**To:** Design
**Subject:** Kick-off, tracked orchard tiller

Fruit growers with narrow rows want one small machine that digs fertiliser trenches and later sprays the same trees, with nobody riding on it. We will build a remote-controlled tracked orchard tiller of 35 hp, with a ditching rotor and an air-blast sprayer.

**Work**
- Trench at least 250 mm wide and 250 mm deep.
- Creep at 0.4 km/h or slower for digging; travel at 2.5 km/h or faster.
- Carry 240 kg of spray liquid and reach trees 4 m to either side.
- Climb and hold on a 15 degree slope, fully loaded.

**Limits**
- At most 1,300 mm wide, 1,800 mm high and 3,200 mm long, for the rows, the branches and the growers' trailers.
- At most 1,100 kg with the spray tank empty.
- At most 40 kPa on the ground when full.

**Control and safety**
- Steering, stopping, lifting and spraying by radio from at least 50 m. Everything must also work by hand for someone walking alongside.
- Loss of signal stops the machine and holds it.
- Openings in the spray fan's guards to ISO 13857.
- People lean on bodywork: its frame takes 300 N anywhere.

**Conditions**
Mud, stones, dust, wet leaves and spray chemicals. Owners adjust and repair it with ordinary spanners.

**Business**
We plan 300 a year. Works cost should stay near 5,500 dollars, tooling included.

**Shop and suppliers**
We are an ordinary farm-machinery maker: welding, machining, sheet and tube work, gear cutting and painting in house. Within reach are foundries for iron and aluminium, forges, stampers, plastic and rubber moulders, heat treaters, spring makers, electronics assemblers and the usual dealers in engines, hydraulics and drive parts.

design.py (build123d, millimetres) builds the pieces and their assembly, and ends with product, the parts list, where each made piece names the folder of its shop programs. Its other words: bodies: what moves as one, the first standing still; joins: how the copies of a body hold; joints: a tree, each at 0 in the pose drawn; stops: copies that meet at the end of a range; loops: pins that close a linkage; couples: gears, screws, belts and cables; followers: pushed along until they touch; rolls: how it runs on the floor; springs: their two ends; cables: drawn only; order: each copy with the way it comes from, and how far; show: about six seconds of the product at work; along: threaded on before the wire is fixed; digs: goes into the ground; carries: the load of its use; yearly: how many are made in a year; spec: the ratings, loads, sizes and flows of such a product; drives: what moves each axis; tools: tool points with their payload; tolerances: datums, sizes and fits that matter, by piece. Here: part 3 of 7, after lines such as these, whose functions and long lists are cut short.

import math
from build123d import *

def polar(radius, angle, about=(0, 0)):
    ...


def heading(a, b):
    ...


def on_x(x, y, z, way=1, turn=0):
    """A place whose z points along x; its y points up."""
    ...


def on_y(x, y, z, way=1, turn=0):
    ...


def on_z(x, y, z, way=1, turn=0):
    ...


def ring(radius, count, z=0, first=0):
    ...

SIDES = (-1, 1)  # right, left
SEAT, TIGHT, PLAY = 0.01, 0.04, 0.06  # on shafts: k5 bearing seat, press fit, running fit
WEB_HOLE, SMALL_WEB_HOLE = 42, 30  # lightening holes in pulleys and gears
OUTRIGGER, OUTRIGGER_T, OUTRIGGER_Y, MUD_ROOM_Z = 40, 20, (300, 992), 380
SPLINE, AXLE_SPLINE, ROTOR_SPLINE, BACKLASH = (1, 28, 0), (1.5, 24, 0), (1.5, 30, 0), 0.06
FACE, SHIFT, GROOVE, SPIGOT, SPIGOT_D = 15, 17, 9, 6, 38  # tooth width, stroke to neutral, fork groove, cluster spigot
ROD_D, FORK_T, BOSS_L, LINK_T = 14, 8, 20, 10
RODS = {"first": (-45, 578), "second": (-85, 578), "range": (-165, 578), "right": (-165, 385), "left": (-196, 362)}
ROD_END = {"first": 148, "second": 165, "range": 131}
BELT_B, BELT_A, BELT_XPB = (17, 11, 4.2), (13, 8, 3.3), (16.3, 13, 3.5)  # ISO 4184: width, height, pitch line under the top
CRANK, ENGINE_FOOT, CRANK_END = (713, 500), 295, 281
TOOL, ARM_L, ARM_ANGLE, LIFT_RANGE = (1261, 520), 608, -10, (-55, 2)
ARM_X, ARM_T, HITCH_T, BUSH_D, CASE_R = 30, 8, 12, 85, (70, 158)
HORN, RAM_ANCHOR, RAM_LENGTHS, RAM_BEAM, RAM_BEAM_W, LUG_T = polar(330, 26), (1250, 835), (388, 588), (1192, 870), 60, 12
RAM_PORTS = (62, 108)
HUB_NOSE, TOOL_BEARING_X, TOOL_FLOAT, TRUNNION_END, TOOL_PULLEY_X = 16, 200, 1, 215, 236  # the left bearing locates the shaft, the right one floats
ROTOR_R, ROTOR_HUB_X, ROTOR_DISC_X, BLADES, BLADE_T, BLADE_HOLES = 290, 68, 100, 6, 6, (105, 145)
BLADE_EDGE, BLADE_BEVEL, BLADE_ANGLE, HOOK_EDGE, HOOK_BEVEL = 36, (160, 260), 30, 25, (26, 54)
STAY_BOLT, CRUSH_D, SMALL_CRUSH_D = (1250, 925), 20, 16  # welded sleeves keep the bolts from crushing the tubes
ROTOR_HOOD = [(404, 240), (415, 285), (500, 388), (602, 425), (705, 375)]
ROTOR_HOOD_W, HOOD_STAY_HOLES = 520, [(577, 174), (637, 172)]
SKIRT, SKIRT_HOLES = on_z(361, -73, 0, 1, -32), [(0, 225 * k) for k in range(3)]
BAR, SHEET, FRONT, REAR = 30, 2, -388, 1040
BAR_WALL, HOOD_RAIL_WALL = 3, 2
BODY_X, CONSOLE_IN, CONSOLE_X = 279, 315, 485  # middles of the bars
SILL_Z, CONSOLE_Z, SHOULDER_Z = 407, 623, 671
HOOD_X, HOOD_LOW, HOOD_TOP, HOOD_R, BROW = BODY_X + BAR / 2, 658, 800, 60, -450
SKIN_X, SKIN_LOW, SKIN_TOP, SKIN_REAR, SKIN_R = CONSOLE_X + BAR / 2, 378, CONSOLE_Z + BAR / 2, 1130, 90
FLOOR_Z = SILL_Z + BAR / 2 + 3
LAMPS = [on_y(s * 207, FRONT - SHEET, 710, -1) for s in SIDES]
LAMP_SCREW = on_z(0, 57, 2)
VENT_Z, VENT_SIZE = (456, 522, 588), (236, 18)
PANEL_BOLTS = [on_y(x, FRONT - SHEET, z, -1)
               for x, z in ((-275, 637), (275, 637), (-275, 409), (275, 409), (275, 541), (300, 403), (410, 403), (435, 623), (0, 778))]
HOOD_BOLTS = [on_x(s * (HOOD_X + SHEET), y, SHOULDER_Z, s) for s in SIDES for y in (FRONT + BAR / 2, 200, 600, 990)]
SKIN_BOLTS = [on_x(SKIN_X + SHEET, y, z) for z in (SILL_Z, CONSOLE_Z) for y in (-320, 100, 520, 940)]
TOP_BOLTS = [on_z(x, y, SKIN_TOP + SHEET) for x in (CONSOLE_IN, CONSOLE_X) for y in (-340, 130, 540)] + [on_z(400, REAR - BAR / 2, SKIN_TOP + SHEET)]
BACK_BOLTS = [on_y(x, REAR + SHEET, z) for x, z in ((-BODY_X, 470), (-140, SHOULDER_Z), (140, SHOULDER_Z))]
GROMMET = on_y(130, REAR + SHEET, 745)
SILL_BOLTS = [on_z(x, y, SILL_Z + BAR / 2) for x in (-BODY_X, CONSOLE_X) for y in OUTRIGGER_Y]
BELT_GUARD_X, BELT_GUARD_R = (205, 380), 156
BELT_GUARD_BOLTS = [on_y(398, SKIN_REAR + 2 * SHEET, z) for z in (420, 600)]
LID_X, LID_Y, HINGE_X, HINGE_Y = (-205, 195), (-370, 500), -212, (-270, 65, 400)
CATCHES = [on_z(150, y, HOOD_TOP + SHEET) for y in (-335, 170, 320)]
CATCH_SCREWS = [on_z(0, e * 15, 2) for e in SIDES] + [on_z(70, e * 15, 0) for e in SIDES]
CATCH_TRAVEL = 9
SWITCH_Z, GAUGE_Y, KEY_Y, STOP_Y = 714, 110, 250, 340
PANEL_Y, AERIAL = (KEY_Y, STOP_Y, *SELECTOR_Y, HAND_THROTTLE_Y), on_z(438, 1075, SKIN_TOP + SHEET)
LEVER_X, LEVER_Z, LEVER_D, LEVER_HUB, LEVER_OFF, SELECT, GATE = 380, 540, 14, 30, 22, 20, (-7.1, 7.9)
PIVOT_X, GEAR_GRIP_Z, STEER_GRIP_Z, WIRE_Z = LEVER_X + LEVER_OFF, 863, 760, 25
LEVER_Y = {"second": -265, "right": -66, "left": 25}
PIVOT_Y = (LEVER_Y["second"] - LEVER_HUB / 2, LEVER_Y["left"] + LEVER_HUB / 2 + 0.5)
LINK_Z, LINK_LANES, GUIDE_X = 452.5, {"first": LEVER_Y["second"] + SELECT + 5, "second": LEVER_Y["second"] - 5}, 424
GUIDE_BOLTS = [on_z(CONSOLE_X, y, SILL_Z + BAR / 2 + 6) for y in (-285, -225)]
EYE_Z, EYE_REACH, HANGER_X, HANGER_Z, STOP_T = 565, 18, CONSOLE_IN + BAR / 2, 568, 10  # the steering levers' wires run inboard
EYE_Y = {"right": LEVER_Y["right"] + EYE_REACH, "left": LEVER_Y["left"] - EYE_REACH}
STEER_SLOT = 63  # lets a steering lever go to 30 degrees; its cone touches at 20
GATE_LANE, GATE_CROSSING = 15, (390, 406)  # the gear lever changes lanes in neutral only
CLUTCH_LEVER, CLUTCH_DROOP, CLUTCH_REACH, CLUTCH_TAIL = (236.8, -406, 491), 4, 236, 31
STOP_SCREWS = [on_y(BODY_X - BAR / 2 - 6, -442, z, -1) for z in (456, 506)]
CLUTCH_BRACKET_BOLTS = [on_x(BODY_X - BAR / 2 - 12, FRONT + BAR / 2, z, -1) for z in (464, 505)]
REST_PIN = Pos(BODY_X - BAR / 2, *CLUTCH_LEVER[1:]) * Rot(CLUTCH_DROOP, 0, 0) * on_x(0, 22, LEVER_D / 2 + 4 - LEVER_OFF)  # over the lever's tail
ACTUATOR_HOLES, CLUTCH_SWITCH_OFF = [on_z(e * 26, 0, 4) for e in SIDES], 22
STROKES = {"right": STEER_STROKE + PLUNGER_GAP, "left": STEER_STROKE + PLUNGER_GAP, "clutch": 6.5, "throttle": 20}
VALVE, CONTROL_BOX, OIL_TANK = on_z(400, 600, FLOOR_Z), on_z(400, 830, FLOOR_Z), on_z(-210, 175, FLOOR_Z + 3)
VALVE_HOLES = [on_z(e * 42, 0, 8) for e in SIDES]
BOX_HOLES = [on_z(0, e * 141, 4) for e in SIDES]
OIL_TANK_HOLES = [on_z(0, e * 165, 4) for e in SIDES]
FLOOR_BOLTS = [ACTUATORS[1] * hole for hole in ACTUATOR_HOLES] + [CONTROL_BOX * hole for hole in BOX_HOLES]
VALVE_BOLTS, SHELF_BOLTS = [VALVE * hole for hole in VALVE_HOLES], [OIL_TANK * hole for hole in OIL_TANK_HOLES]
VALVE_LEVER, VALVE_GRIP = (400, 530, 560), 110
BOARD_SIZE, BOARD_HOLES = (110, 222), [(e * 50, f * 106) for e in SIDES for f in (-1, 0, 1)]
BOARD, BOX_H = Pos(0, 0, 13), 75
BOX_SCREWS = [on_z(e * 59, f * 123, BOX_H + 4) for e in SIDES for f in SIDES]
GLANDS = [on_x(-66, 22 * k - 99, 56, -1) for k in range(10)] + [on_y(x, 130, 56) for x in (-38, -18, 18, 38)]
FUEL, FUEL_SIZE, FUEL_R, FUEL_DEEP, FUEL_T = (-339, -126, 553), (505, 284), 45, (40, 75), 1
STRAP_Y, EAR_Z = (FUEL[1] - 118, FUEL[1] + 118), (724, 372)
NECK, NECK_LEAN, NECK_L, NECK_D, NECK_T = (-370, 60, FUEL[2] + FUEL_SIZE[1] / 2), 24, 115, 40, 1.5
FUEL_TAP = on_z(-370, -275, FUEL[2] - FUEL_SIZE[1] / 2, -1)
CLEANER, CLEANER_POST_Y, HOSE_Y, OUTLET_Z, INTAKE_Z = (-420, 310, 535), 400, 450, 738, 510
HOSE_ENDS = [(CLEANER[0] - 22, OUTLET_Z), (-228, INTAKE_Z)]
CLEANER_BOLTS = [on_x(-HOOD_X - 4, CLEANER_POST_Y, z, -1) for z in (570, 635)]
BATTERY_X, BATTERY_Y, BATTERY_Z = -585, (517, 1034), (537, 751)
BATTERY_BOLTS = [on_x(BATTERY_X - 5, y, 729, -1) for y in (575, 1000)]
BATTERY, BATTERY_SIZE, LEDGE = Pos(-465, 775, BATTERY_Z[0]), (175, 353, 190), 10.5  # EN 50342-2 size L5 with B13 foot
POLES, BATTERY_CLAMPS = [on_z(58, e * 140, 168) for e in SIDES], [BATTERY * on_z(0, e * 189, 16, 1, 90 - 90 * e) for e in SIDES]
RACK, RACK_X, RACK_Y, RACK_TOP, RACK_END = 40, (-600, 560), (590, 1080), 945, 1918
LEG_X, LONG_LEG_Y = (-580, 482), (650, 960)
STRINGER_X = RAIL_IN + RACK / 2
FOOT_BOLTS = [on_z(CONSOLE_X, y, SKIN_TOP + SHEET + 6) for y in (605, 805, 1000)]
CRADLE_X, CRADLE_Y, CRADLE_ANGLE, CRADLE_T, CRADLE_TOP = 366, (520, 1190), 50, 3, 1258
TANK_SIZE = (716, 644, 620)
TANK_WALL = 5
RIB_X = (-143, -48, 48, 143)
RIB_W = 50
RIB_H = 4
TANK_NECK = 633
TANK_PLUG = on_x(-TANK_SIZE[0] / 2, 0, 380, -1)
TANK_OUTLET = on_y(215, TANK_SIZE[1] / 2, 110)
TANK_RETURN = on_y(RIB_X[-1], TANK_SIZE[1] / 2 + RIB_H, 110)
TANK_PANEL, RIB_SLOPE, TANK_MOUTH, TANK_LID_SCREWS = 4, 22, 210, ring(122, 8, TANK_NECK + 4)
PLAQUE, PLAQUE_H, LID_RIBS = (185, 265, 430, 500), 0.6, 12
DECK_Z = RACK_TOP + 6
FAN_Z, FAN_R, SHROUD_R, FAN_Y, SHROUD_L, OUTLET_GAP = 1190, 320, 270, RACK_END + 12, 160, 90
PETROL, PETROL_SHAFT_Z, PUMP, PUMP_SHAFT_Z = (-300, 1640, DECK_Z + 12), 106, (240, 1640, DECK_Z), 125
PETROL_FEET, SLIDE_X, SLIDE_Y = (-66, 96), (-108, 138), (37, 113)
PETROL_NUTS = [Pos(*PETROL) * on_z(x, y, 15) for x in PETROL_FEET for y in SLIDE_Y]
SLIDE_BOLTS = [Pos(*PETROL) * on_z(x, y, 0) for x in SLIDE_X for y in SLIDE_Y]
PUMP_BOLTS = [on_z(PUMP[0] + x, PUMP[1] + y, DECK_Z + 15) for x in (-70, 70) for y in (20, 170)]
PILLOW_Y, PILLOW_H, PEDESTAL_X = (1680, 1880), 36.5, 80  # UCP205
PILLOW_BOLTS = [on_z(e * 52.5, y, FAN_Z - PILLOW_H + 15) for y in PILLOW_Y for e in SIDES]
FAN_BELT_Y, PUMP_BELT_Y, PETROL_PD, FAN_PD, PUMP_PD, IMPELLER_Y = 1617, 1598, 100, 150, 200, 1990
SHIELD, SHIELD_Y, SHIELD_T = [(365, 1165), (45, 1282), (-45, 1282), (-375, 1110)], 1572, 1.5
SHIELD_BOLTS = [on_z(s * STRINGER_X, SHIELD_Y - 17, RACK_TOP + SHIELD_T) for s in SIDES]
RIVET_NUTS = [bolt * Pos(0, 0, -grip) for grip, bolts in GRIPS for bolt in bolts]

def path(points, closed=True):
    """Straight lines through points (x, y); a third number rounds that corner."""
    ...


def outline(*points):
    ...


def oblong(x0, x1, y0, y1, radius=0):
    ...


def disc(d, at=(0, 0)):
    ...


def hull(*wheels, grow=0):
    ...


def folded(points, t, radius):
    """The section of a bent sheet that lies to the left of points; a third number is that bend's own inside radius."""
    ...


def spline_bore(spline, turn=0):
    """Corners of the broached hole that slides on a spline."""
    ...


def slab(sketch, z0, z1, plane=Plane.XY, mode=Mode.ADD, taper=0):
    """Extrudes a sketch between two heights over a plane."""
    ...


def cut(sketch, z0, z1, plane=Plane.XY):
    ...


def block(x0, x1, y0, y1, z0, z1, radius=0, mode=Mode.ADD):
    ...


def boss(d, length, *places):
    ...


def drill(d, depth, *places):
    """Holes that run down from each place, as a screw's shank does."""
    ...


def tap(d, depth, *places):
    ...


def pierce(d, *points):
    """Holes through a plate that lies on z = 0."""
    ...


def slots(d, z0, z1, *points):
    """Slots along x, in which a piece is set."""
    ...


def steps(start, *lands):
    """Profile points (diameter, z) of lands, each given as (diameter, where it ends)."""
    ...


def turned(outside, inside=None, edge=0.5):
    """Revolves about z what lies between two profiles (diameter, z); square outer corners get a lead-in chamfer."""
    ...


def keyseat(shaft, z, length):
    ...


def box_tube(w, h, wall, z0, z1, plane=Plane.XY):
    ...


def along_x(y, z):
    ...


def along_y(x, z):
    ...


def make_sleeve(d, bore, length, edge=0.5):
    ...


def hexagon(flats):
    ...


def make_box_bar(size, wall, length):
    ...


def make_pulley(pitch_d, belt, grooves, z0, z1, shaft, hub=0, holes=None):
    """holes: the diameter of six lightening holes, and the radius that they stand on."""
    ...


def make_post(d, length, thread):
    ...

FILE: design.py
def make_rotor_hub():
    with BuildPart() as hub:
        turned(steps(ROTOR_HUB_X - ROTOR_DISC_X, (108, -12), (96, 0), (70, HUB_NOSE)), steps(ROTOR_HUB_X - ROTOR_DISC_X, (30, HUB_NOSE)))  # its rim shields the seal from dirt
        cut(outline(*spline_bore(AXLE_SPLINE)), ROTOR_HUB_X - ROTOR_DISC_X, HUB_NOSE)
    return hub.part


def make_rotor_disc():
    with BuildPart() as plate:
        slab(disc(334), -12, 0)
        pierce(96.5, (0, 0))
        drill(12, 12, *[hole for r in BLADE_HOLES for hole in ring(r, BLADES)])
    return plate.part


def make_blade():
    with BuildPart() as blade:
        slab(folded([(85, 0), (ROTOR_R, 0), (ROTOR_R, 52)], BLADE_T, 18), -HOOK_EDGE, HOOK_EDGE, Plane.XZ)
        slab(outline((165, -25), (185, -BLADE_EDGE), (245, -BLADE_EDGE), (255, -25), (255, 25), (245, BLADE_EDGE), (185, BLADE_EDGE), (165, 25)), 0, BLADE_T)
        for s in SIDES:
            edge = (s * BLADE_EDGE, 1)
            cut(outline(edge, polar(12, 90 + s * (90 - BLADE_ANGLE), edge), (edge[0], 7)), *BLADE_BEVEL, Plane.YZ)  # cutting edges
            edge = (ROTOR_R - 1, s * HOOK_EDGE)
            cut(outline(edge, polar(12, 180 + s * (90 - BLADE_ANGLE), edge), (ROTOR_R - 7, edge[1])), *HOOK_BEVEL)
        pierce(13, *[(r, 0) for r in BLADE_HOLES])
    return blade.part


def make_rotor_hood():
    with BuildPart() as hood:
        slab(folded(ROTOR_HOOD, SHEET, 3), -ROTOR_HOOD_W / 2, ROTOR_HOOD_W / 2)
    return hood.part


def make_rotor_cheek():
    roof = [(*polar(4, heading((ARM_L, 0), p), p), 5) for p in ROTOR_HOOD[1:-1]]  # stands proud for the weld
    with BuildPart() as cheek:
        slab(outline((310, -130, 8), *roof, (677, 393, 5), (356, -123, 8)), 0, SHEET)
        drill(6.6, SHEET, *[SKIRT * Pos(*hole, SHEET) for hole in SKIRT_HOLES])
    return cheek.part


def make_skirt():
    with BuildPart() as skirt:  # keeps the soil at the trench; its height is set in the slots
        slab(outline((-24, -25, 5), (22, -45, 10), (97, 47, 10), (97, 490, 10), (44, 538, 10), (-24, 520, 5)), 0, SHEET)
        slots(6.6, 0, SHEET, *SKIRT_HOLES)
    return skirt.part


def make_hood_stay():
    front, ridge, rear = ROTOR_HOOD[2:]
    with BuildPart() as stay:
        slab(outline((ARM_L - 50, 155, 8), (ARM_L + 50, 155, 8), polar(60, heading(ridge, rear), ridge), (*ridge, 4),
                     polar(100, heading(ridge, front), ridge)), 0, 5)
        pierce(9, *HOOD_STAY_HOLES)
        cut(hull((ARM_L - 5, 235, 28), (ARM_L - 18, 345, 42)), 0, 5)
    return stay.part


def make_ram_barrel():
    with BuildPart() as barrel:
        turned(steps(29, (60, 356)), steps(29, (0, 51), (50, 296), (30, 356)), 2)
        slab(hull((0, 0, 25), (0, 22, 25)), -15, 15, Plane.YZ)
        block(-20, 20, 26, 66, 40, 130, 3)  # pilot-operated check valves hold the load, and a regulator sets the speed
        boss(12, 160, on_z(0, 40, 128))
        boss(28, 24, on_y(0, 26, 291))
        boss(22, 8, *[on_y(0, 66, z) for z in RAM_PORTS])  # G3/8 ports
        drill(25, 30, on_x(15, 0, 0))
    return barrel.part


def make_ram_rod():
    with BuildPart() as rod:
        turned(steps(-336, (49.9, -296), (29.9, -18)))
        slab(disc(50), -15, 15, Plane.YZ)
        drill(25, 30, on_x(15, 0, 0))
    return rod.part


def make_ram_pin():
    return make_post(24.9, 2 * (ARM_X + ARM_T), 12)


def make_anchor_sleeve():
    return make_sleeve(35, 26, ARM_X + ARM_T - LUG_T - 15.5, 0)


# ---------------------------------------------------------------- body frame and panels

def make_bar(plane, start, end, wall=BAR_WALL):
    with BuildPart() as bar:
        box_tube(BAR, BAR, wall, start, end, plane)
        near = bar.part.bounding_box()
        for d, depth, bolts in ((9, 5, RIVET_NUTS), (SMALL_CRUSH_D + 0.25, BAR, SILL_BOLTS)):
            own = [bolt for bolt in bolts if all(low < v < high for low, v, high in zip(near.min, (bolt * Pos(0, 0, -15)).position, near.max))]
            if own:
                drill(d, depth, *own)
    return bar.part


def make_length_bar(x, z, wall=BAR_WALL):
    return make_bar(along_y(x, z), FRONT + BAR, REAR - BAR, wall)


def make_upright(x, y, z0, z1):
    return make_bar(Plane((x, y, 0)), z0, z1)


def make_right_sill():
    return make_length_bar(-BODY_X, SILL_Z)


def make_left_sill():
    return make_length_bar(CONSOLE_X, SILL_Z)


def make_right_hood_rail():
    return make_length_bar(-BODY_X, SHOULDER_Z, HOOD_RAIL_WALL)


def make_left_hood_rail():
    return make_length_bar(BODY_X, SHOULDER_Z, HOOD_RAIL_WALL)


def make_inner_console_rail():
    return make_length_bar(CONSOLE_IN, CONSOLE_Z)


def make_outer_console_rail():
    return make_length_bar(CONSOLE_X, CONSOLE_Z)


def make_front_bar():
    return make_bar(along_x(FRONT + BAR / 2, SILL_Z), -HOOD_X, SKIN_X)


def make_console_front_bar():
    return make_bar(along_x(FRONT + BAR / 2, CONSOLE_Z), HOOD_X, SKIN_X)


def make_console_rear_bar():
    return make_bar(along_x(REAR - BAR / 2, CONSOLE_Z), HOOD_X + BAR / 2, SKIN_X)


def make_rear_bar():
    return make_bar(along_x(REAR - BAR / 2, SHOULDER_Z), -HOOD_X, HOOD_X)


def make_right_front_post():
    return make_upright(-BODY_X, FRONT + BAR / 2, SILL_Z + BAR / 2, SHOULDER_Z + BAR / 2)


def make_left_front_post():
    return make_upright(BODY_X, FRONT + BAR / 2, SILL_Z + BAR / 2, SHOULDER_Z + BAR / 2)


def make_side_post():
    return make_upright(-BODY_X, CLEANER_POST_Y, SILL_Z + BAR / 2, SHOULDER_Z - BAR / 2)


def make_right_rear_post():
    return make_upright(-BODY_X, REAR - BAR / 2, SILL_Z - BAR / 2, SHOULDER_Z - BAR / 2)


def make_left_rear_post():
    return make_upright(HOOD_X, REAR - BAR / 2, SILL_Z - BAR / 2, SHOULDER_Z - BAR / 2)


def make_console_post():
    return make_box_bar(BAR, 3, CONSOLE_Z - SILL_Z - BAR)


def make_battery_post():
    return make_box_bar(BAR, 3, SHOULDER_Z - SILL_Z - BAR)


def make_console_floor():
    with BuildPart() as floor:
        slab(folded([(CONSOLE_IN + 7, FLOOR_Z + 20), (CONSOLE_IN + 7, FLOOR_Z - 3), (CONSOLE_X - 8, FLOOR_Z - 3)], 3, 3), -62, BAR / 2 - REAR, Plane.XZ)
        cut(oblong(CONSOLE_X - BAR / 2 - 2, SKIN_X, REAR - BAR - 2, REAR, 3), FLOOR_Z - 3, FLOOR_Z)  # for the corner post
        drill(6.6, 14, *FLOOR_BOLTS, *VALVE_BOLTS)
    return floor.part


def make_oil_tank_shelf():
    (_, y, top), low, bolt = OIL_TANK.position, SILL_Z + BAR / 2, OUTRIGGER_Y[0]
    with BuildPart() as shelf:
        block(-290, -178, y - 180, y + 180, low, top, 10)
        cut(oblong(-310, -264, bolt - 15, bolt + 15, 10), low, top)  # for the sill's bolt
        cut(oblong(-248, -203, y - 135, y + 135, 20), low, top)
        drill(6, 14, *SHELF_BOLTS)
    return shelf.part


def make_tab(rise):
    with BuildPart() as tab:
        slab(outline((-15, 0), (15, 0), (15, rise + 12, 8), (-15, rise + 12, 8)), -6, 0)
        pierce(6, (0, rise))
    return tab.part


def make_short_tab():
    return make_tab(SILL_Z - BAR / 2 - EAR_Z[1])


def make_long_tab():
    return make_tab(EAR_Z[0] - SHOULDER_Z - BAR / 2)


def make_front_panel():
    half, top, corner = HOOD_X - 0.5, HOOD_TOP - SHEET - 0.5, HOOD_R - SHEET
    with BuildPart() as panel:
        with BuildSketch(Plane.XZ.offset(-FRONT)):
            add(outline((-half, 394, 3), (262, 394), (262, SKIN_LOW, 2), (SKIN_X + SHEET, SKIN_LOW, 2), (SKIN_X + SHEET, SKIN_TOP + SHEET, 2),
                        (half, SKIN_TOP + SHEET), (half, top, corner), (-half, top, corner)))
            with Locations(*[(0, z) for z in VENT_Z]):
                SlotOverall(*VENT_SIZE, mode=Mode.SUBTRACT)
            add(oblong(203, 265, 443, 520, 3), mode=Mode.SUBTRACT)  # clutch lever's window
            with Locations((0, 637), (0, 411), (304, 622)):
                Circle(4, mode=Mode.SUBTRACT)
        extrude(amount=SHEET)
        drill(6.6, SHEET, *PANEL_BOLTS)
        drill(91, SHEET, *LAMPS)
        drill(3.3, 4, *[lamp * LAMP_SCREW for lamp in LAMPS])
    return panel.part


def make_back_panel():
    half, top, corner = HOOD_X - 0.5, HOOD_TOP - SHEET - 0.5, HOOD_R - SHEET
    with BuildPart() as panel:
        slab(outline((-half, 440, 3), (200, 440, 3), (200, HOOD_LOW, 3), (half, HOOD_LOW, 3), (half, top, corner), (-half, top, corner)), -REAR,
             -REAR - SHEET, Plane.XZ)
        drill(6.6, SHEET, *BACK_BOLTS)
        drill(60, SHEET, GROMMET)
    return panel.part


def make_grommet():
    with BuildPart() as grommet:
        turned(steps(-SHEET - 3, (66, -SHEET), (60, 0), (66, 3)), steps(-SHEET - 3, (50, 3)))
    return grommet.part


def make_hood():
    side = HOOD_X + SHEET
    with BuildPart() as hood:
        slab(folded([(-HOOD_X, HOOD_LOW), (-HOOD_X, HOOD_TOP - SHEET), (HOOD_X, HOOD_TOP - SHEET), (HOOD_X, HOOD_LOW)], SHEET, HOOD_R - SHEET), -BROW,
             -REAR - SHEET, Plane.XZ)
        cut(oblong(LID_X[0] + 15, LID_X[1] - 15, LID_Y[0] + 12, LID_Y[1] - 12, 10), HOOD_TOP - SHEET, HOOD_TOP)
        drill(6.6, SHEET, *HOOD_BOLTS, *[on_x(-side, y, EAR_Z[0], -1) for y in STRAP_Y])
        drill(22.3, SHEET, *[on_x(side, y, SWITCH_Z) for y in PANEL_Y])  # IEC 60947 panel holes
        drill(44, SHEET, on_x(side, GAUGE_Y, SWITCH_Z))
        drill(15, SHEET, on_x(side, RODS["range"][0], SWITCH_Z))
        drill(3.3, 4, *[catch * screw for catch in CATCHES for screw in CATCH_SCREWS[2:]])
    return hood.part


def make_hood_lid():
    with BuildPart() as lid:
        block(*LID_X, *LID_Y, HOOD_TOP, HOOD_TOP + SHEET, 6)
        cut(oblong(-140, 45, CRANK[0] - 375, CRANK[0] - 245, 12), HOOD_TOP, HOOD_TOP + SHEET)  # over the water filler
        drill(3.3, 4, *[catch * screw for catch in CATCHES for screw in CATCH_SCREWS[:2]])
    return lid.part


def make_hinge_pin_half():
    with BuildPart() as half:
        turned(steps(-30, (12, 0), (6, 24)))
        block(-3, 3, -7, 0, -30, 0)
        block(-3, 11, -7, -4, -30, 0)
    return half.part


def make_hinge_socket_half():
    with BuildPart() as half:
        slab(hull((0, 0, 6), (-9, -3, 2)), 0.1, 30)
        block(-16, -6, -5, -2, 0.1, 30)
        cut(oblong(-20, -6.5, -9, -5), 0, 30)
        drill(6.1, 26, on_z(0, 0, 0, -1))
    return half.part


def make_catch_base():
    with BuildPart() as base:
        block(-14, 14, -22, 22, 0, 2, 4)
        block(-12, 12, -8, 8, 2, 26, 3)
        drill(6.2, 24, on_x(12, 0, 14))
        drill(4.5, 2, *CATCH_SCREWS[:2])
    return base.part


def make_catch_hook():
    back = -12 - CATCH_TRAVEL
    with BuildPart() as hook:
        boss(6, 52 - back, on_x(back, 0, 14))
        slab(oblong(50, 80, -11, 11, 5) - oblong(55, 74, -7, 7), 10.9, 17.1)
        block(back - 6, back, -7, 7, 8, 30)
    return hook.part


def make_catch_grip():
    back = -18 - CATCH_TRAVEL
    with BuildPart() as grip:
        slab(outline((back, 14), (back, 30), (back - 45, 36, 6), (back - 48, 20, 6)), -10, 10, Plane.XZ)
    return grip.part


def make_catch_keeper():
    with BuildPart() as keeper:
        block(60, 80, -22, 22, -2, 0, 4)
        slab(outline((68, 0), (74, 0), (74, 17.2), (80, 17.2), (80, 22), (68, 22, 4)), -5, 5, Plane.XZ)
        drill(4.5, 2, *CATCH_SCREWS[2:])
    return keeper.part

def make_lamp_body():
    with BuildPart() as lamp:
        turned([(30, -52), (70, -36), (90, -10), (90, 0), (101, 0), (101, 8), (95, 13)],
               [(0, -52), (0, -46), (30, -46), (66, -32), (84, -8), (84, 6), (88, 6), (88, 13)], 0)
        block(-7, 7, 48, 64, 0, 2, 3)
        drill(4.5, 2, LAMP_SCREW)
        boss(14, 34, on_z(0, 0, -47))  # bulb
    return lamp.part


def make_lamp_lens():
    with BuildPart() as lens:
        revolve(Plane.XZ * outline((0, 6), (44, 6), (44, 12), (22, 19, 130), (0, 19)), Axis.Z)
    return lens.part


def make_console_skin():
    with BuildPart() as skin:
        slab(folded([(HOOD_X + 4, SKIN_REAR), (SKIN_X, SKIN_REAR), (SKIN_X, FRONT)], SHEET, SKIN_R), SKIN_LOW, SKIN_TOP)
        drill(6.6, 2 * SHEET, *SKIN_BOLTS, *BELT_GUARD_BOLTS)
    return skin.part


def make_console_top():
    with BuildPart() as top:
        with BuildSketch(Plane.XY.offset(SKIN_TOP)):
            add(outline((HOOD_X + 4, FRONT), (SKIN_X + SHEET, FRONT), (SKIN_X + SHEET, SKIN_REAR + SHEET, SKIN_R + SHEET), (HOOD_X + 4, SKIN_REAR + SHEET)))
            add(oblong(LEVER_X - 10, LEVER_X + 48, LEVER_Y["second"] - 10, LEVER_Y["second"] + SELECT + 10, 8), mode=Mode.SUBTRACT)
            add(oblong(HOOD_X - BAR, HOOD_X + 18, REAR - BAR - 3, REAR + 3, 3), mode=Mode.SUBTRACT)
            for name in ("right", "left"):
                add(oblong(LEVER_X - 9, LEVER_X + STEER_SLOT, LEVER_Y[name] - 9, LEVER_Y[name] + 9, 9), mode=Mode.SUBTRACT)
            with Locations(VALVE_LEVER[:2]):
                SlotOverall(56, 14, rotation=90, mode=Mode.SUBTRACT)
        extrude(amount=SHEET)
        drill(6.6, 8, *TOP_BOLTS, *FOOT_BOLTS)
        drill(22.3, SHEET, AERIAL)
    return top.part


def make_gate_plate():
    y, half = LEVER_Y["second"], GATE_LANE / 2
    with BuildPart() as gate:
        with BuildSketch(Plane.XY.offset(SKIN_TOP - 4)):
            add(oblong(LEVER_X - 24, LEVER_X + 60, y - 14, y + SELECT + 20, 4))
            for lane in (y, y + SELECT):
                add(oblong(LEVER_X - 9, LEVER_X + 44, lane - half, lane + half, 4), mode=Mode.SUBTRACT)
            add(oblong(*GATE_CROSSING, y, y + SELECT), mode=Mode.SUBTRACT)
        extrude(amount=4)
    return gate.part


def make_belt_guard():
    (y, z), r = TOOL, BELT_GUARD_R
    with BuildPart() as guard:
        slab(folded([(REAR + 6, z + r), (y + r, z + r), (y + r, z - r), (REAR + 6, z - r)], SHEET, r), *BELT_GUARD_X, Plane.YZ)
        cut(oblong(HOOD_X + SHEET, 600, 900, SKIN_REAR + 9, 4), 0, 800)
    return guard.part


def make_belt_guard_side():
    (y, z), r, x = TOOL, BELT_GUARD_R + SHEET, BELT_GUARD_X[1]
    with BuildPart() as side:
        slab(folded([(x, y + r), (x, SKIN_REAR + SHEET), (x + 30, SKIN_REAR + SHEET)], SHEET, 2), z - r, z + r)
        slab(oblong(900, y + r, z - r, z + r, r), x, x + 30, Plane.YZ, Mode.INTERSECT)
        drill(6.6, SHEET, *BELT_GUARD_BOLTS)
    return side.part


# ---------------------------------------------------------------- levers and remote control

def make_link(name, turn_x, notch_x, notch_y, stroke):
    """A plate on a shift rail's end; its level tongue has a notch for the gear lever and a tail in the guide"""
    x, y, z, lane = ROD_END[name], RODS[name][0] - 20, LINK_Z - LINK_T / 2, LINK_LANES[name]
    shoulder, end = notch_x + 22, GUIDE_X + 8 + stroke
    with BuildPart() as link:
        slab(folded([(x, z + 45), (x, z), (x + 45, z)], LINK_T, 2 * LINK_T), -y - 14, -y + 14, Plane.XZ)
        slab(hull((*RODS[name], 14), (y, z + 45, 14)), x, x + LINK_T, Plane.YZ)
        slab(outline((x + 40, y + 14), (turn_x + 14, y + 14, 20), (turn_x + 14, lane + 14, 3), (shoulder, lane + 14), (shoulder + 8, lane + 10),
                     (end, lane + 10, 4),
                     (end, lane - 10, 4), (shoulder + 8, lane - 10), (shoulder, lane - 14), (turn_x - 14, lane - 14, 20), (turn_x - 14, y - 14, 6),
                     (x + 40, y - 14)), z, z + LINK_T)
        cut(oblong(notch_x + GATE[0], notch_x + GATE[1], notch_y - 14, notch_y + 14, 2), z, z + LINK_T)
        drill(9, LINK_T, on_x(x + LINK_T, *RODS[name]))
    return link.part


def make_first_link():
    return make_link("first", 335, LEVER_X - SHIFT, LINK_LANES["first"] - 11, SHIFT)


def make_second_link():
    return make_link("second", 285, LEVER_X, LINK_LANES["second"] + 11, 2 * SHIFT)


def make_link_guide():
    foot, half = SILL_Z + BAR / 2, LINK_T / 2 + 0.5
    with BuildPart() as guide:
        slab(folded([(GUIDE_X, LINK_Z + 18), (GUIDE_X, foot), (SKIN_X - 1, foot)], 6, 6), 15 - GUIDE_BOLTS[0].position.Y,
             -15 - GUIDE_BOLTS[1].position.Y, Plane.XZ)
        for lane in LINK_LANES.values():
            cut(oblong(lane - 10.5, lane + 10.5, LINK_Z - half, LINK_Z + half), GUIDE_X, GUIDE_X + 6, Plane.YZ)
        drill(6.6, 6, *GUIDE_BOLTS)
    return guide.part


def make_wire_hanger():
    with BuildPart() as hanger:
        block(EYE_Y["right"] - 14, EYE_Y["left"] + 14, HANGER_Z - 14, SKIN_TOP - 5, 0, STOP_T, 6)
        pierce(8, *[(y, HANGER_Z) for y in EYE_Y.values()])
    return hanger.part


def make_wire_eye():
    with BuildPart() as eye:
        slab(hull((0, 0, 13), (EYE_REACH, 0, 9)), -3, 3)
        pierce(LEVER_D + 0.25, (0, 0))
        pierce(6, (EYE_REACH, 0))
    return eye.part


def make_range_arm():
    with BuildPart() as arm:
        slab(hull((*RODS["range"], 14), (RODS["range"][0], SWITCH_Z, 14)), 0, LINK_T)
        pierce(9, RODS["range"])
        pierce(10, (RODS["range"][0], SWITCH_Z))
    return arm.part


def make_range_rod():
    with BuildPart() as rod:
        turned(steps(-8, (10, 4), (LEVER_D, 185), (10, 203)), edge=1)
    return rod.part


def make_pivot_hanger():
    with BuildPart() as hanger:
        x0, x1 = CONSOLE_IN + BAR / 2 - PIVOT_X, CONSOLE_X - BAR / 2 - PIVOT_X
        slab(outline((-18, -18, 12), (18, -18, 12), (x1, 70), (x1, 95), (x0, 95), (x0, 70)), 0, 6)
        pierce(16.2, (0, 0))
    return hanger.part


def make_lever_pin():
    return make_post(15.9, PIVOT_Y[1] - PIVOT_Y[0] + 12, 8)


def make_block(bore):
    with BuildPart() as hub:
        block(-LEVER_OFF - 12, 16, -LEVER_HUB / 2, LEVER_HUB / 2, -15, 15)
        drill(bore, LEVER_HUB, on_y(0, LEVER_HUB / 2, 0))
        pierce(LEVER_D + 0.25, (-LEVER_OFF, 0))
    return hub.part


def make_lever_block():
    return make_block(16.25)


def make_gear_lever_block():
    return make_block(20.25)


def make_selector_bush():
    return make_sleeve(20, 16, LEVER_HUB + SELECT - 0.2)


def make_long_lever_spacer():
    return make_sleeve(25, 17, LEVER_Y["right"] - LEVER_Y["second"] - LEVER_HUB - SELECT - 6.7, 0)


def make_short_lever_spacer():
    return make_sleeve(25, 17, LEVER_Y["left"] - LEVER_Y["right"] - LEVER_HUB - 0.6, 0)


def make_lever(below, above, *tip):
    with BuildPart() as lever:
        turned([*tip, *steps(-below, (LEVER_D, above - 3), (10, above + 16))], edge=1)
    return lever.part


def make_gear_lever():
    return make_lever(80, GEAR_GRIP_Z - LEVER_Z, (7, -110))  # the tapered tip rocks in the links' notches


def make_steering_lever():
    return make_lever(18, STEER_GRIP_Z - LEVER_Z)


def make_clutch_lever():
    with BuildPart() as lever:
        add(make_lever(CLUTCH_TAIL + 9, CLUTCH_REACH))
        drill(6, LEVER_D, on_x(LEVER_D / 2, 0, -CLUTCH_TAIL))  # for the wire
    return lever.part


def make_grip():
    with BuildPart() as grip:
        revolve(Plane.XZ * outline((0, 0), (12, 0), (18, 62), (21, 68, 3), (15, 81, 8), (0, 81)), Axis.Z)
        drill(10, 19, on_z(0, 0, 0, -1))
    return grip.part


def make_knob():
    with BuildPart() as knob:
        revolve(Plane.XZ * outline((0, 0), (10, 0), (16, 38, 13), (0, 38)), Axis.Z)
        drill(10, 19, on_z(0, 0, 0, -1))
    return knob.part


def make_clutch_bracket():
    x = BODY_X - BAR / 2
    with BuildPart() as bracket:
        slab(outline((-424, 447, 3), (FRONT - 6, 447), (FRONT, 453), (FRONT + BAR, 453, 3), (FRONT + BAR, 516, 3), (-424, 516, 3)), x - 12, x, Plane.YZ)
        drill(12, 12, on_x(x, *CLUTCH_LEVER[1:]))
        drill(6.6, 12, *CLUTCH_BRACKET_BOLTS)
        drill(8, 12, REST_PIN)
        tap(6, 32, *STOP_SCREWS)
    return bracket.part


def make_shoulder_screw():
    with BuildPart() as screw:  # ISO 7379
        turned(steps(-18, (12, 0), (16, 30.4), (24, 41)))
        cut(hexagon(8), 35, 41)
    return screw.part


def make_actuator_body():
    with BuildPart() as body:
        block(-33, 33, -82, 45, 0, 4, 6)
        block(-10, 10, -80, -60, 4, 14)
        slab(hull((0, WIRE_Z, 22), (0, 63, 22)), -45, -12, Plane.XZ)  # gearbox
        boss(33, 102, on_y(0, 12, WIRE_Z, -1))
        boss(36, 60, on_y(0, 12, 63, -1))  # motor
        drill(16.2, 70 + max(STROKES.values()), on_y(0, -90, WIRE_Z, -1))
        drill(6.6, 4, *ACTUATOR_HOLES)
    return body.part


def make_actuator_rod():
    with BuildPart() as rod:
        boss(16, 100, on_y(0, -20, WIRE_Z, -1))
        drill(6.4, 20, on_x(10, -112, WIRE_Z))
    return rod.part


def make_valve_body():
    y, z = VALVE_LEVER[1] - VALVE.position.Y, VALVE_LEVER[2] - FLOOR_Z
    with BuildPart() as valve:
        block(-52, 52, -30, 30, 0, 8, 6)
        block(-28, 28, -45, 45, 8, 100, 6)
        boss(38, 55, on_z(0, 22, 100))  # solenoids
        boss(38, 26, on_y(0, 45, 45))
        boss(22, 10, *[on_x(-28, a, b, -1) for a in (-22, 22) for b in (35, 75)])  # G3/8 ports
        block(-20, -8, y - 12, -20, 90, z + 12)
        boss(10, 22, on_x(-8, y, z))
        boss(16, 3, on_x(8.2, y, z))
        drill(6.6, 8, *VALVE_HOLES)
    return valve.part


def make_valve_lever():
    with BuildPart() as lever:
        slab(disc(24), -7.9, 8.1, Plane.YZ)
        boss(10, VALVE_GRIP + 11, on_z(0, 0, 8))
        drill(10.1, 20, on_x(10, 0, 0))
    return lever.part


def make_oil_tank():
    with BuildPart() as tank:
        block(-50, 50, -150, 150, 0, 215, 16)
        block(-48, 48, -148, 148, 2, 213, 14, Mode.SUBTRACT)
        for e in SIDES:
            block(-25, 25, e * 149, e * 177, 0, 4)
        boss(46, 30, on_z(0, -90, 215))  # filler with breather
        drill(6.6, 4, *OIL_TANK_HOLES)
    return tank.part


def make_control_box():
    with BuildPart() as box:
        block(-66, 66, -130, 130, 0, BOX_H, 6)
        block(-20, 20, -152, 152, 0, 4, 6)
        block(-63, 63, -127, 127, 4, BOX_H, 3, Mode.SUBTRACT)
        boss(11, BOX_H - 4, *[Pos(0, 0, -BOX_H) * screw for screw in BOX_SCREWS])
        boss(8, 9, *[BOARD * on_z(*hole, 0, -1) for hole in BOARD_HOLES])
        drill(4, 16, *BOX_SCREWS)
        drill(3, 8, *[BOARD * on_z(*hole, 0) for hole in BOARD_HOLES])
        drill(6.6, 4, *BOX_HOLES)
        drill(12, 3, *GLANDS)
    return box.part


def make_control_box_lid():
    with BuildPart() as lid:
        block(-66, 66, -130, 130, BOX_H, BOX_H + 4, 6)
        drill(4.5, 4, *BOX_SCREWS)
    return lid.part


def make_gland():
    with BuildPart() as gland:
        turned(steps(-7, (12, 0), (14, 14)))
        slab(hexagon(15), 0, 4)
        pierce(6.5, (0, 0))
    return gland.part


def make_relay_board():
    with BuildPart() as board:
        block(-BOARD_SIZE[0] / 2, BOARD_SIZE[0] / 2, -BOARD_SIZE[1] / 2, BOARD_SIZE[1] / 2, 0, 1.6)
        pierce(3.2, *BOARD_HOLES)
    return board.part


def make_receiver():
    with BuildPart() as receiver:
        block(45, 63, 10, 80, 40, 72, 3)
        block(37, 45, 44, 72, 52, 61)  # keyed plug
    return receiver.part


def make_aerial():
    with BuildPart() as aerial:
        turned([*steps(-13, (22, 0), (46, 9)), (36, 15)])
    return aerial.part


def make_selector_switch():
    with BuildPart() as switch:
        turned(steps(-45, (21, -13), (22, 0), (29.5, 11)))
        block(-3, 3, -13, 13, 11, 24, 2)
    return switch.part


def make_hand_throttle():
    with BuildPart() as barrel:
        turned(steps(-60, (14, -13), (22, 0), (29.5, 10)), steps(-60, (0, -50), (8.2, 10)))
    return barrel.part


def make_throttle_knob():
    with BuildPart() as knob:
        turned(steps(-50, (8, 12), (16, 22), (36, 36)), edge=1)
    return knob.part


def make_key_switch():
    with BuildPart() as switch:
        turned(steps(-45, (21, -13), (22, 0), (29.5, 11)))
        slab(hull((0, 12, 4), (0, 30, 11)), -1, 1, Plane.YZ)
    return switch.part


def make_stop_button():
    with BuildPart() as button:
        turned([*steps(-45, (21, -13), (22, 0), (29.5, 11), (20, 20), (40, 33)), (28, 39)])
    return button.part


def make_gauge():
    with BuildPart() as gauge:
        turned(steps(-35, (44, 0), (52, 7)), steps(-35, (0, 4), (44, 7)), 1)
    return gauge.part


# ---------------------------------------------------------------- fuel tank, air cleaner and battery

def pan(depth, inset, beads):
    """One face of a drawn tank half with its flange, as a solid."""
    a, b = FUEL_SIZE[0] / 2, FUEL_SIZE[1] / 2
    with BuildPart() as form:
        block(inset - a, a - inset, inset - b, b - inset, -5, depth - inset, FUEL_R - inset)
        fillet(form.edges().group_by(Axis.Z)[-1], 20 - inset)
        block(-a - 40, a + 40, -b - 40, b + 40, -10 - inset, FUEL_T - inset)
        fillet(form.faces().filter_by(Axis.Z).sort_by(Axis.Z)[1].inner_wires()[0].edges(), 4 + inset)
        for x, y in beads:
            w = 9 + 0.27 * inset
            slab(hull((x - 72, y, w), (x + 72, y, w)), depth - inset, depth - inset - 2, mode=Mode.SUBTRACT, taper=60)
    return form.part


FUEL_BEADS = [(e * 130, 29 * k) for e in SIDES for k in range(-3, 4)]
FUEL_HOLES = [(30, on_y(FUEL[1] - NECK[1], FUEL_SIZE[1] / 2, FUEL[0] - NECK[0])),
              (10, on_y(FUEL[1] - FUEL_TAP.position.Y, -FUEL_SIZE[1] / 2, FUEL[0] - FUEL_TAP.position.X, -1))]


def make_fuel_half(depth, beads=(), holes=()):
    a, b = FUEL_SIZE[0] / 2 + 11, FUEL_SIZE[1] / 2 + 11
    with BuildPart() as half:
        add(pan(depth, 0, beads))
        add(pan(depth, FUEL_T, beads), mode=Mode.SUBTRACT)
        block(-a, a, -b, b, -20, 100, FUEL_R + 11, Mode.INTERSECT)
        for d, place in holes:
            drill(d, 3, place)
    return half.part


def make_inner_fuel_half():
    return make_fuel_half(FUEL_DEEP[0])


def make_outer_fuel_half():
    return make_fuel_half(FUEL_DEEP[1], FUEL_BEADS, FUEL_HOLES)


def make_fuel_strap():
    with BuildPart() as strap:
        slab(hull((0, EAR_Z[1], 16), (0, EAR_Z[0], 16)), 0, 3)
        pierce(6.6, *[(0, z) for z in EAR_Z])
    return strap.part


def make_fuel_neck():
    with BuildPart() as neck:
        turned(steps(-20, (NECK_D, NECK_L)), steps(-20, (NECK_D - 2 * NECK_T, NECK_L)), 0)
        split(bisect_by=Plane.XY.rotated((0, NECK_LEAN, 0)))
    return neck.part


def make_fuel_cap():
    with BuildPart() as cap:
        turned(steps(-14, (62, 8)), steps(-14, (NECK_D - 1, 0), (0, 8)), 2)
        drill(8, 22, *ring(33, 12, 8))
    return cap.part


def make_fuel_tap():
    with BuildPart() as cock:
        turned(steps(-3, (9.9, 0), (22, 12), (16, 16), (22, 34)))
        slab(hexagon(19), 34, 42)
        boss(8, 26, on_x(0, 0, 26))
        drill(6, 30, on_z(0, 0, -3, -1))
        drill(5, 26, on_x(26, 0, 26))
    return cock.part


def make_air_cleaner():
    x, y, z = (a - b for a, b in zip((-HOOD_X, HOSE_Y, OUTLET_Z), CLEANER))
    post = CLEANER_POST_Y - CLEANER[1]
    with BuildPart() as cleaner:
        revolve(Plane.XZ * outline((0, 0), (70, 0, 20), (70, 92), (76, 94), (76, 99), (72, 101), (76, 103), (76, 108), (70, 110), (70, 228, 20), (26, 232),
                                   (26, 262), (29, 262), (29, 274), (63, 274), (63, 284), (46, 343, 14), (0, 343)), Axis.Z)  # oil bath, body, neck and pre-cleaner
        block(-40, -27, -7, 7, 262, 272, 2)  # lug and screw of the pre-cleaner's clamp
        slab(Pos(-35, 267) * hexagon(8), -12, 12, Plane.XZ)
        sweep(Plane(on_y(15, 0, z)) * disc(48), Pos(0, 0, z) * path([(15, 0), (15, y, 32), (-45, y)], False))  # outlet
        drill(40, 25, on_x(-45, y, z, -1))
        slab(folded([(60, 0), (x, 0), (x, post + 14)], 4, 4), 20, 115)  # bracket
        drill(6.6, 4, *[Pos(*CLEANER).inverse() * bolt for bolt in CLEANER_BOLTS])
    return cleaner.part


def make_cleaner_clip():
    with BuildPart() as clip:
        for low, high, w in ((48, 80, 7), (80, 108, 9)):
            slab(oblong(-w, w, low, high + 2, 6) - oblong(2.5 - w, w - 2.5, low + 2.5, high - 0.5, 3.5), 76, 78.5, Plane.YZ)
    return clip.part


def make_intake_hose():
    line = Plane.XZ * path([HOSE_ENDS[0], (-492, OUTLET_Z, 50), (-552, 620, 150), (-544, INTAKE_Z, 48), HOSE_ENDS[1]], False)
    count = 2 * round(line.length / 12)
    planes = [Plane(line.position_at(k / count), x_dir=(0, 1, 0), z_dir=line.tangent_at(k / count)) for k in range(count + 1)]
    with BuildPart() as hose:
        loft([plane * disc(53 + 5 * (k % 2) * (2 < k < count - 2)) for k, plane in enumerate(planes)], ruled=True)  # ribbed between plain cuffs
        sweep(planes[0] * disc(48), line, mode=Mode.SUBTRACT)
    return hose.part


def make_hose_clip():
    with BuildPart() as clip:  # DIN 3017: band, worm housing and screw
        slab(disc(54.6) - disc(52), -4.5, 4.5)
        block(26.6, 36, -9, 9, -5.5, 5.5, 2)
        slab(Pos(31.5, 0) * hexagon(7), 9, 16, Plane.XZ)
    return clip.part


def make_tray_bracket(deep, window):
    low, top = BATTERY_Z
    with BuildPart() as bracket:
        slab(outline((-HOOD_X, 395), (-HOOD_X, 652), (-304, 652), (-304, top), (BATTERY_X, top), (BATTERY_X, low - 10 - deep / 5, 4),
                     (-400, low - 30 - deep, 40), (-330, 395, 8)), 0, 6)
        cut(window, 0, 6)
    return bracket.part


def make_front_tray_bracket():
    return make_tray_bracket(0, oblong(BATTERY_X + 32, -345, BATTERY_Z[0] + 30, BATTERY_Z[1] - 40, 8))


def make_rear_tray_bracket():
    (x, _, z), (width, _, height) = BATTERY.position, BATTERY_SIZE
    return make_tray_bracket(50, oblong(x - width / 2 - 5, x + width / 2 + 5, z - 3, z + height + 5, 6))  # the battery slides out through it


def make_battery_tray():
    low, top = BATTERY_Z
    with BuildPart() as tray:
        slab(folded([(BATTERY_X, top), (BATTERY_X, low - 4), (-345, low - 4), (-345, low + 30)], 4, 4), -BATTERY_Y[0], -BATTERY_Y[1], Plane.XZ)
        cut(oblong(BATTERY_Y[0] + 50, BATTERY_Y[1] - 50, low + 30, top - 45, 6), BATTERY_X, BATTERY_X + 4, Plane.YZ)
        cut(oblong(BATTERY_X + 50, -395, BATTERY_Y[0] + 125, BATTERY_Y[1] - 125, 20), low - 4, low)
        drill(9, 9, *BATTERY_BOLTS)
        drill(6.6, 20, *BATTERY_CLAMPS)
    return tray.part


def make_battery_panel():
    with BuildPart() as panel:  # closes the tray's side from within
        slab(oblong(BATTERY_Y[0] + 40, BATTERY_Y[1] - 40, BATTERY_Z[0] + 20, BATTERY_Z[1] - 35, 6), BATTERY_X + 4, BATTERY_X + 5, Plane.YZ)
    return panel.part


def make_battery():
    x, y, top = BATTERY_SIZE[0] / 2, BATTERY_SIZE[1] / 2, POLES[0].position.Z
    with BuildPart() as battery:
        block(-x, x, -y, y, 0, LEDGE, 3)
        block(-x, x, 7 - y, y - 7, LEDGE, top - 14, 3)
        block(-x, x, -y, y, top - 14, top, 3)
        block(-x, 30, -y, y, top, BATTERY_SIZE[2], 3)
        boss(18, 18, *POLES)
        for e in SIDES:
            cut(oblong(-4, 4, e * (y - 7), e * y), 0, LEDGE)  # notch for the hold-down's key
    return battery.part


def make_battery_clamp():
    with BuildPart() as clamp:
        slab(outline((-12.5, -16), (11, -16), (11, 0), (-19, 0), (-19, LEDGE - 16), (-12.5, LEDGE - 16)), -30, 30, Plane.YZ)
        block(-3.7, 3.7, -19, -12, -16, 0)
        pierce(6.6, (0, 0))
    return clamp.part


def make_terminal(fused):
    with BuildPart() as terminal:
        slab(hull((0, 0, 14), (26, 0, 8)), 2, 18)
        if fused:
            block(-10, 12, -44, -11, 2, 22, 2)
        pierce(18, (0, 0))
    return terminal.part


# ---------------------------------------------------------------- rack and sprayer

def make_battery_cover():
    with BuildPart() as cover:
        block(RACK_X[0] - 10, -304, BATTERY_Y[0] - 10, RACK_Y[1] + 32, BATTERY_Z[1], BATTERY_Z[1] + 4, 6)
    return cover.part


def make_cover_strap():
    with BuildPart() as strap:
        slab(oblong(BATTERY_Y[0] - 6, RACK_Y[1] - 10, BATTERY_Z[1] - 45, BATTERY_Z[1]), BATTERY_X - 5, BATTERY_X, Plane.YZ)
        drill(9, 5, *BATTERY_BOLTS)
    return strap.part


def make_rack_foot():
    with BuildPart() as foot:
        block(LEG_X[1] - 28, LEG_X[1] + 26, FOOT_BOLTS[0].position.Y - 15, FOOT_BOLTS[-1].position.Y + 15, SKIN_TOP + SHEET, SKIN_TOP + SHEET + 6, 5)
        drill(6.6, 6, *FOOT_BOLTS)
    return foot.part


def make_short_leg():
    return make_box_bar(RACK, 2.5, RACK_TOP - RACK - BATTERY_Z[1] - 4)


def make_long_leg():
    return make_box_bar(RACK, 2.5, RACK_TOP - RACK - SKIN_TOP - SHEET - 6)


def make_rack_beam():
    return make_box_bar(RACK, 2.5, RACK_X[1] - RACK_X[0])


def make_rack_tie():
    return make_box_bar(RACK, 2.5, RACK_Y[1] - RACK_Y[0] - RACK)


def make_stringer():
    with BuildPart() as stringer:
        box_tube(RACK, RACK, 4, RACK_Y[1] + RACK / 2, RACK_END, along_y(0, RACK_TOP - RACK / 2))
        drill(CRUSH_D + 0.25, RACK, on_x(RACK / 2, *STAY_BOLT))
        drill(9, 5, Pos(-STRINGER_X, 0) * RIVET_NUTS[-1])
    return stringer.part


def make_stringer_sleeve():
    return make_sleeve(CRUSH_D, 13, RACK, 0)


def make_stringer_end():
    with BuildPart() as end:
        block(-RACK / 2, RACK / 2, -RACK / 2, RACK / 2, 0, FAN_Y - RACK_END, 4)
        pierce(12, (0, 0))
    return end.part


def angle_bar(z0, z1):
    slab(outline((0, 0), (CRADLE_ANGLE, 0), (CRADLE_ANGLE, CRADLE_T), (CRADLE_T, CRADLE_T), (CRADLE_T, CRADLE_ANGLE), (0, CRADLE_ANGLE)), z0, z1)


def make_mitred_angle(length):
    with BuildPart() as bar:
        angle_bar(-length / 2, length / 2)
        slab(outline((0, -length / 2), (length / 2, 0), (0, length / 2)), 0, -CRADLE_ANGLE, Plane.XZ, Mode.INTERSECT)
    return bar.part


def make_cradle_beam():
    return make_mitred_angle(2 * CRADLE_X)


def make_cradle_side():
    return make_mitred_angle(CRADLE_Y[1] - CRADLE_Y[0])


def make_cradle_post():
    with BuildPart() as post:
        angle_bar(0, CRADLE_TOP - RACK_TOP - CRADLE_ANGLE)
    return post.part


def tank_form(inset=0):
    """The spray tank's outside, or with the wall as inset its inside."""
    half, deep, high = TANK_SIZE[0] / 2 - TANK_PANEL - inset, TANK_SIZE[1] / 2, TANK_SIZE[2]
    slip = inset * math.tan(math.radians(RIB_SLOPE / 2))

    def arch(shrink):
        y, z0, z1 = deep - shrink, RIB_H + shrink, RIB_H + high - shrink
        return outline((-y, z0, 90 - shrink), (y, z0, 90 - shrink), (y, z1, 260 - shrink), (-y, z1, 260 - shrink))

    with BuildPart() as form:
        slab(arch(inset), -half, half, Plane.YZ)
        fillet([edge for face in form.faces().filter_by(Axis.X) for edge in face.edges()], 85 - inset)
        crown = RIB_W / 2 - RIB_H - slip
        foot = crown + (RIB_H + 2) / math.tan(math.radians(RIB_SLOPE))
        for x in RIB_X:
            loft([Plane.YZ.offset(x + dx) * arch(inset + shrink) for dx, shrink in ((-foot, 2), (-crown, -RIB_H), (crown, -RIB_H), (foot, 2))], ruled=True)
        if not inset:  # the raised panel on the front shoulder
            add(Solid.extrude(Plane.XZ * oblong(*PLAQUE, 6), (0, -2 * deep, 0)) & Solid.extrude(Plane.YZ * arch(-PLAQUE_H), (half, 0, 0)))
        y = 150 - slip
        for s in SIDES:  # the end panels stand proud, without the plug's recess, so that the mould opens
            slab(outline((-y, 100 + slip, 25 - slip), (y, 100 + slip, 25 - slip), (y, 520 - slip, y - 10), (-y, 520 - slip, y - 10)), s * half,
                 s * (half + TANK_PANEL), Plane.YZ, taper=90 - RIB_SLOPE)
        turned([(350 - 1.1 * inset, TANK_NECK - inset - 60), (268 - 1.1 * inset, TANK_NECK - inset)], edge=0)  # neck
    return form.part


def make_spray_tank():
    with BuildPart() as tank:
        add(tank_form())
        add(tank_form(TANK_WALL), mode=Mode.SUBTRACT)
        drill(TANK_MOUTH, 10, on_z(0, 0, TANK_NECK))
        drill(25, 10, TANK_PLUG, TANK_OUTLET, TANK_RETURN)
        drill(3.3, 12, *TANK_LID_SCREWS)
    return tank.part


def make_tank_collar():
    with BuildPart() as collar:
        turned(steps(-4, (209, 0), (264, 4), (220, 22)), steps(-4, (200, 22)))
        pierce(4.5, *[tuple(screw.position)[:2] for screw in TANK_LID_SCREWS])
    return collar.part


def make_tank_lid():
    with BuildPart() as lid:
        revolve(Plane.XZ * outline((0, 22), (110, 22), (110, 8), (134, 8), (122, 27, 14), (60, 32, 200), (0, 32)), Axis.Z)
        for k in range(LID_RIBS):
            slab(outline((112, 10), (135, 10), (124, 29, 8), (112, 30)), -2, 2, Plane.XZ.rotated((0, 0, k * 360 / LID_RIBS)))  # grip ribs
    return lid.part


def make_tank_plug():
    with BuildPart() as plug:
        turned(steps(-8, (25, 0), (56, 10)), edge=2)
        slab(disc(70, (0, -38)) - disc(44, (0, -38)), 2, 8)  # pull ring
    return plug.part


def make_tank_fitting():
    with BuildPart() as fitting:
        turned(steps(-9, (25, 0), (28, 36)))
        slab(hexagon(36), 0, 8)
        drill(19, 45, on_z(0, 0, 36))
    return fitting.part


def make_deck():
    with BuildPart() as deck:
        block(PETROL[0] - 132, PUMP[0] + 95, PETROL[1], RACK_END - 8, RACK_TOP, DECK_Z, 15)
        for x0, x1 in ((-500, -STRINGER_X - 12), (STRINGER_X + 12, 500)):
            cut(oblong(x0, x1, PETROL[1] + 195, RACK_END + 30, 15), RACK_TOP, DECK_Z)
        cut(oblong(-55, 55, PILLOW_Y[0] + 20, PILLOW_Y[1] - 20, 25), RACK_TOP, DECK_Z)
        slots(9, RACK_TOP, DECK_Z, *[tuple(bolt.position)[:2] for bolt in SLIDE_BOLTS + PUMP_BOLTS])
        slots(18, RACK_TOP, DECK_Z, *[tuple(nut.position)[:2] for nut in PETROL_NUTS])  # for the heads of the engine's bolts
    return deck.part


def make_slide_bar():
    with BuildPart() as bar:
        block(SLIDE_X[0] - 14, SLIDE_X[1] + 14, -15, 15, DECK_Z - PETROL[2], 0)
        pierce(8, *[(x, 0) for x in SLIDE_X])
        pierce(9, *[(x, 0) for x in PETROL_FEET])
    return bar.part


def shield_line(low):
    return [(SHIELD[0][0], low), *SHIELD, (SHIELD[-1][0], low)]


def make_belt_shield():
    with BuildPart() as shield:
        slab(folded([(SHIELD_Y - 32, RACK_TOP), (SHIELD_Y, RACK_TOP), (SHIELD_Y, FAN_Z + FAN_R)], SHIELD_T, 2), SHIELD[-1][0], SHIELD[0][0], Plane.YZ)
        slab(outline(*shield_line(RACK_TOP)), 32 - SHIELD_Y, -SHIELD_Y, Plane.XZ, Mode.INTERSECT)
        drill(6.6, SHIELD_T, *SHIELD_BOLTS)
    return shield.part


def make_shield_rim():
    with BuildPart() as rim:
        slab(folded(shield_line(DECK_Z), SHIELD_T, 2), -SHIELD_Y, 4 - PETROL[1], Plane.XZ)
    return rim.part


def make_pedestal():
    top, front, rear = FAN_Z - PILLOW_H, PILLOW_Y[0] - 30, PILLOW_Y[1] + 28
    with BuildPart() as pedestal:
        slab(folded([(rear, DECK_Z), (rear, top), (front, top), (front, DECK_Z)], 4, 4), -PEDESTAL_X, PEDESTAL_X, Plane.YZ)
        cut(oblong(30 - PEDESTAL_X, PEDESTAL_X - 30, DECK_Z + 35, top - 40, 25), -front, -rear, Plane.XZ)
        drill(11, 19, *PILLOW_BOLTS)
    return pedestal.part


def make_pillow_housing():
    with BuildPart() as housing:
        block(-70, 70, -PILLOW_H, 15 - PILLOW_H, -19, 19)
        slab(disc(69), -13.5, 13.5)
        pierce(33.8, (0, 0))
        drill(13, 15, *[on_y(e * 52.5, 15 - PILLOW_H, 0) for e in SIDES])
    return housing.part


def make_fan_shaft():
    start, end = FAN_BELT_Y - 9.5, IMPELLER_Y + 29.5
    with BuildPart() as shaft:
        turned(steps(start, (20 - SEAT, FAN_BELT_Y + 20), (25 + SEAT, IMPELLER_Y - 30), (20 - SEAT, end)))
        keyseat(20, FAN_BELT_Y + 5, 22)
        keyseat(20, IMPELLER_Y, 22)
        tap(8, 18, on_z(0, 0, start, -1), on_z(0, 0, end))
    return shaft.part


def make_fan_pulley():
    return make_pulley(FAN_PD, BELT_A, [0], -10, 20, 20, holes=(SMALL_WEB_HOLE, 42))


def make_pump_pulley():
    return make_pulley(PUMP_PD, BELT_A, [0], -11.5, 14, 20, hub=25, holes=(WEB_HOLE, 60))
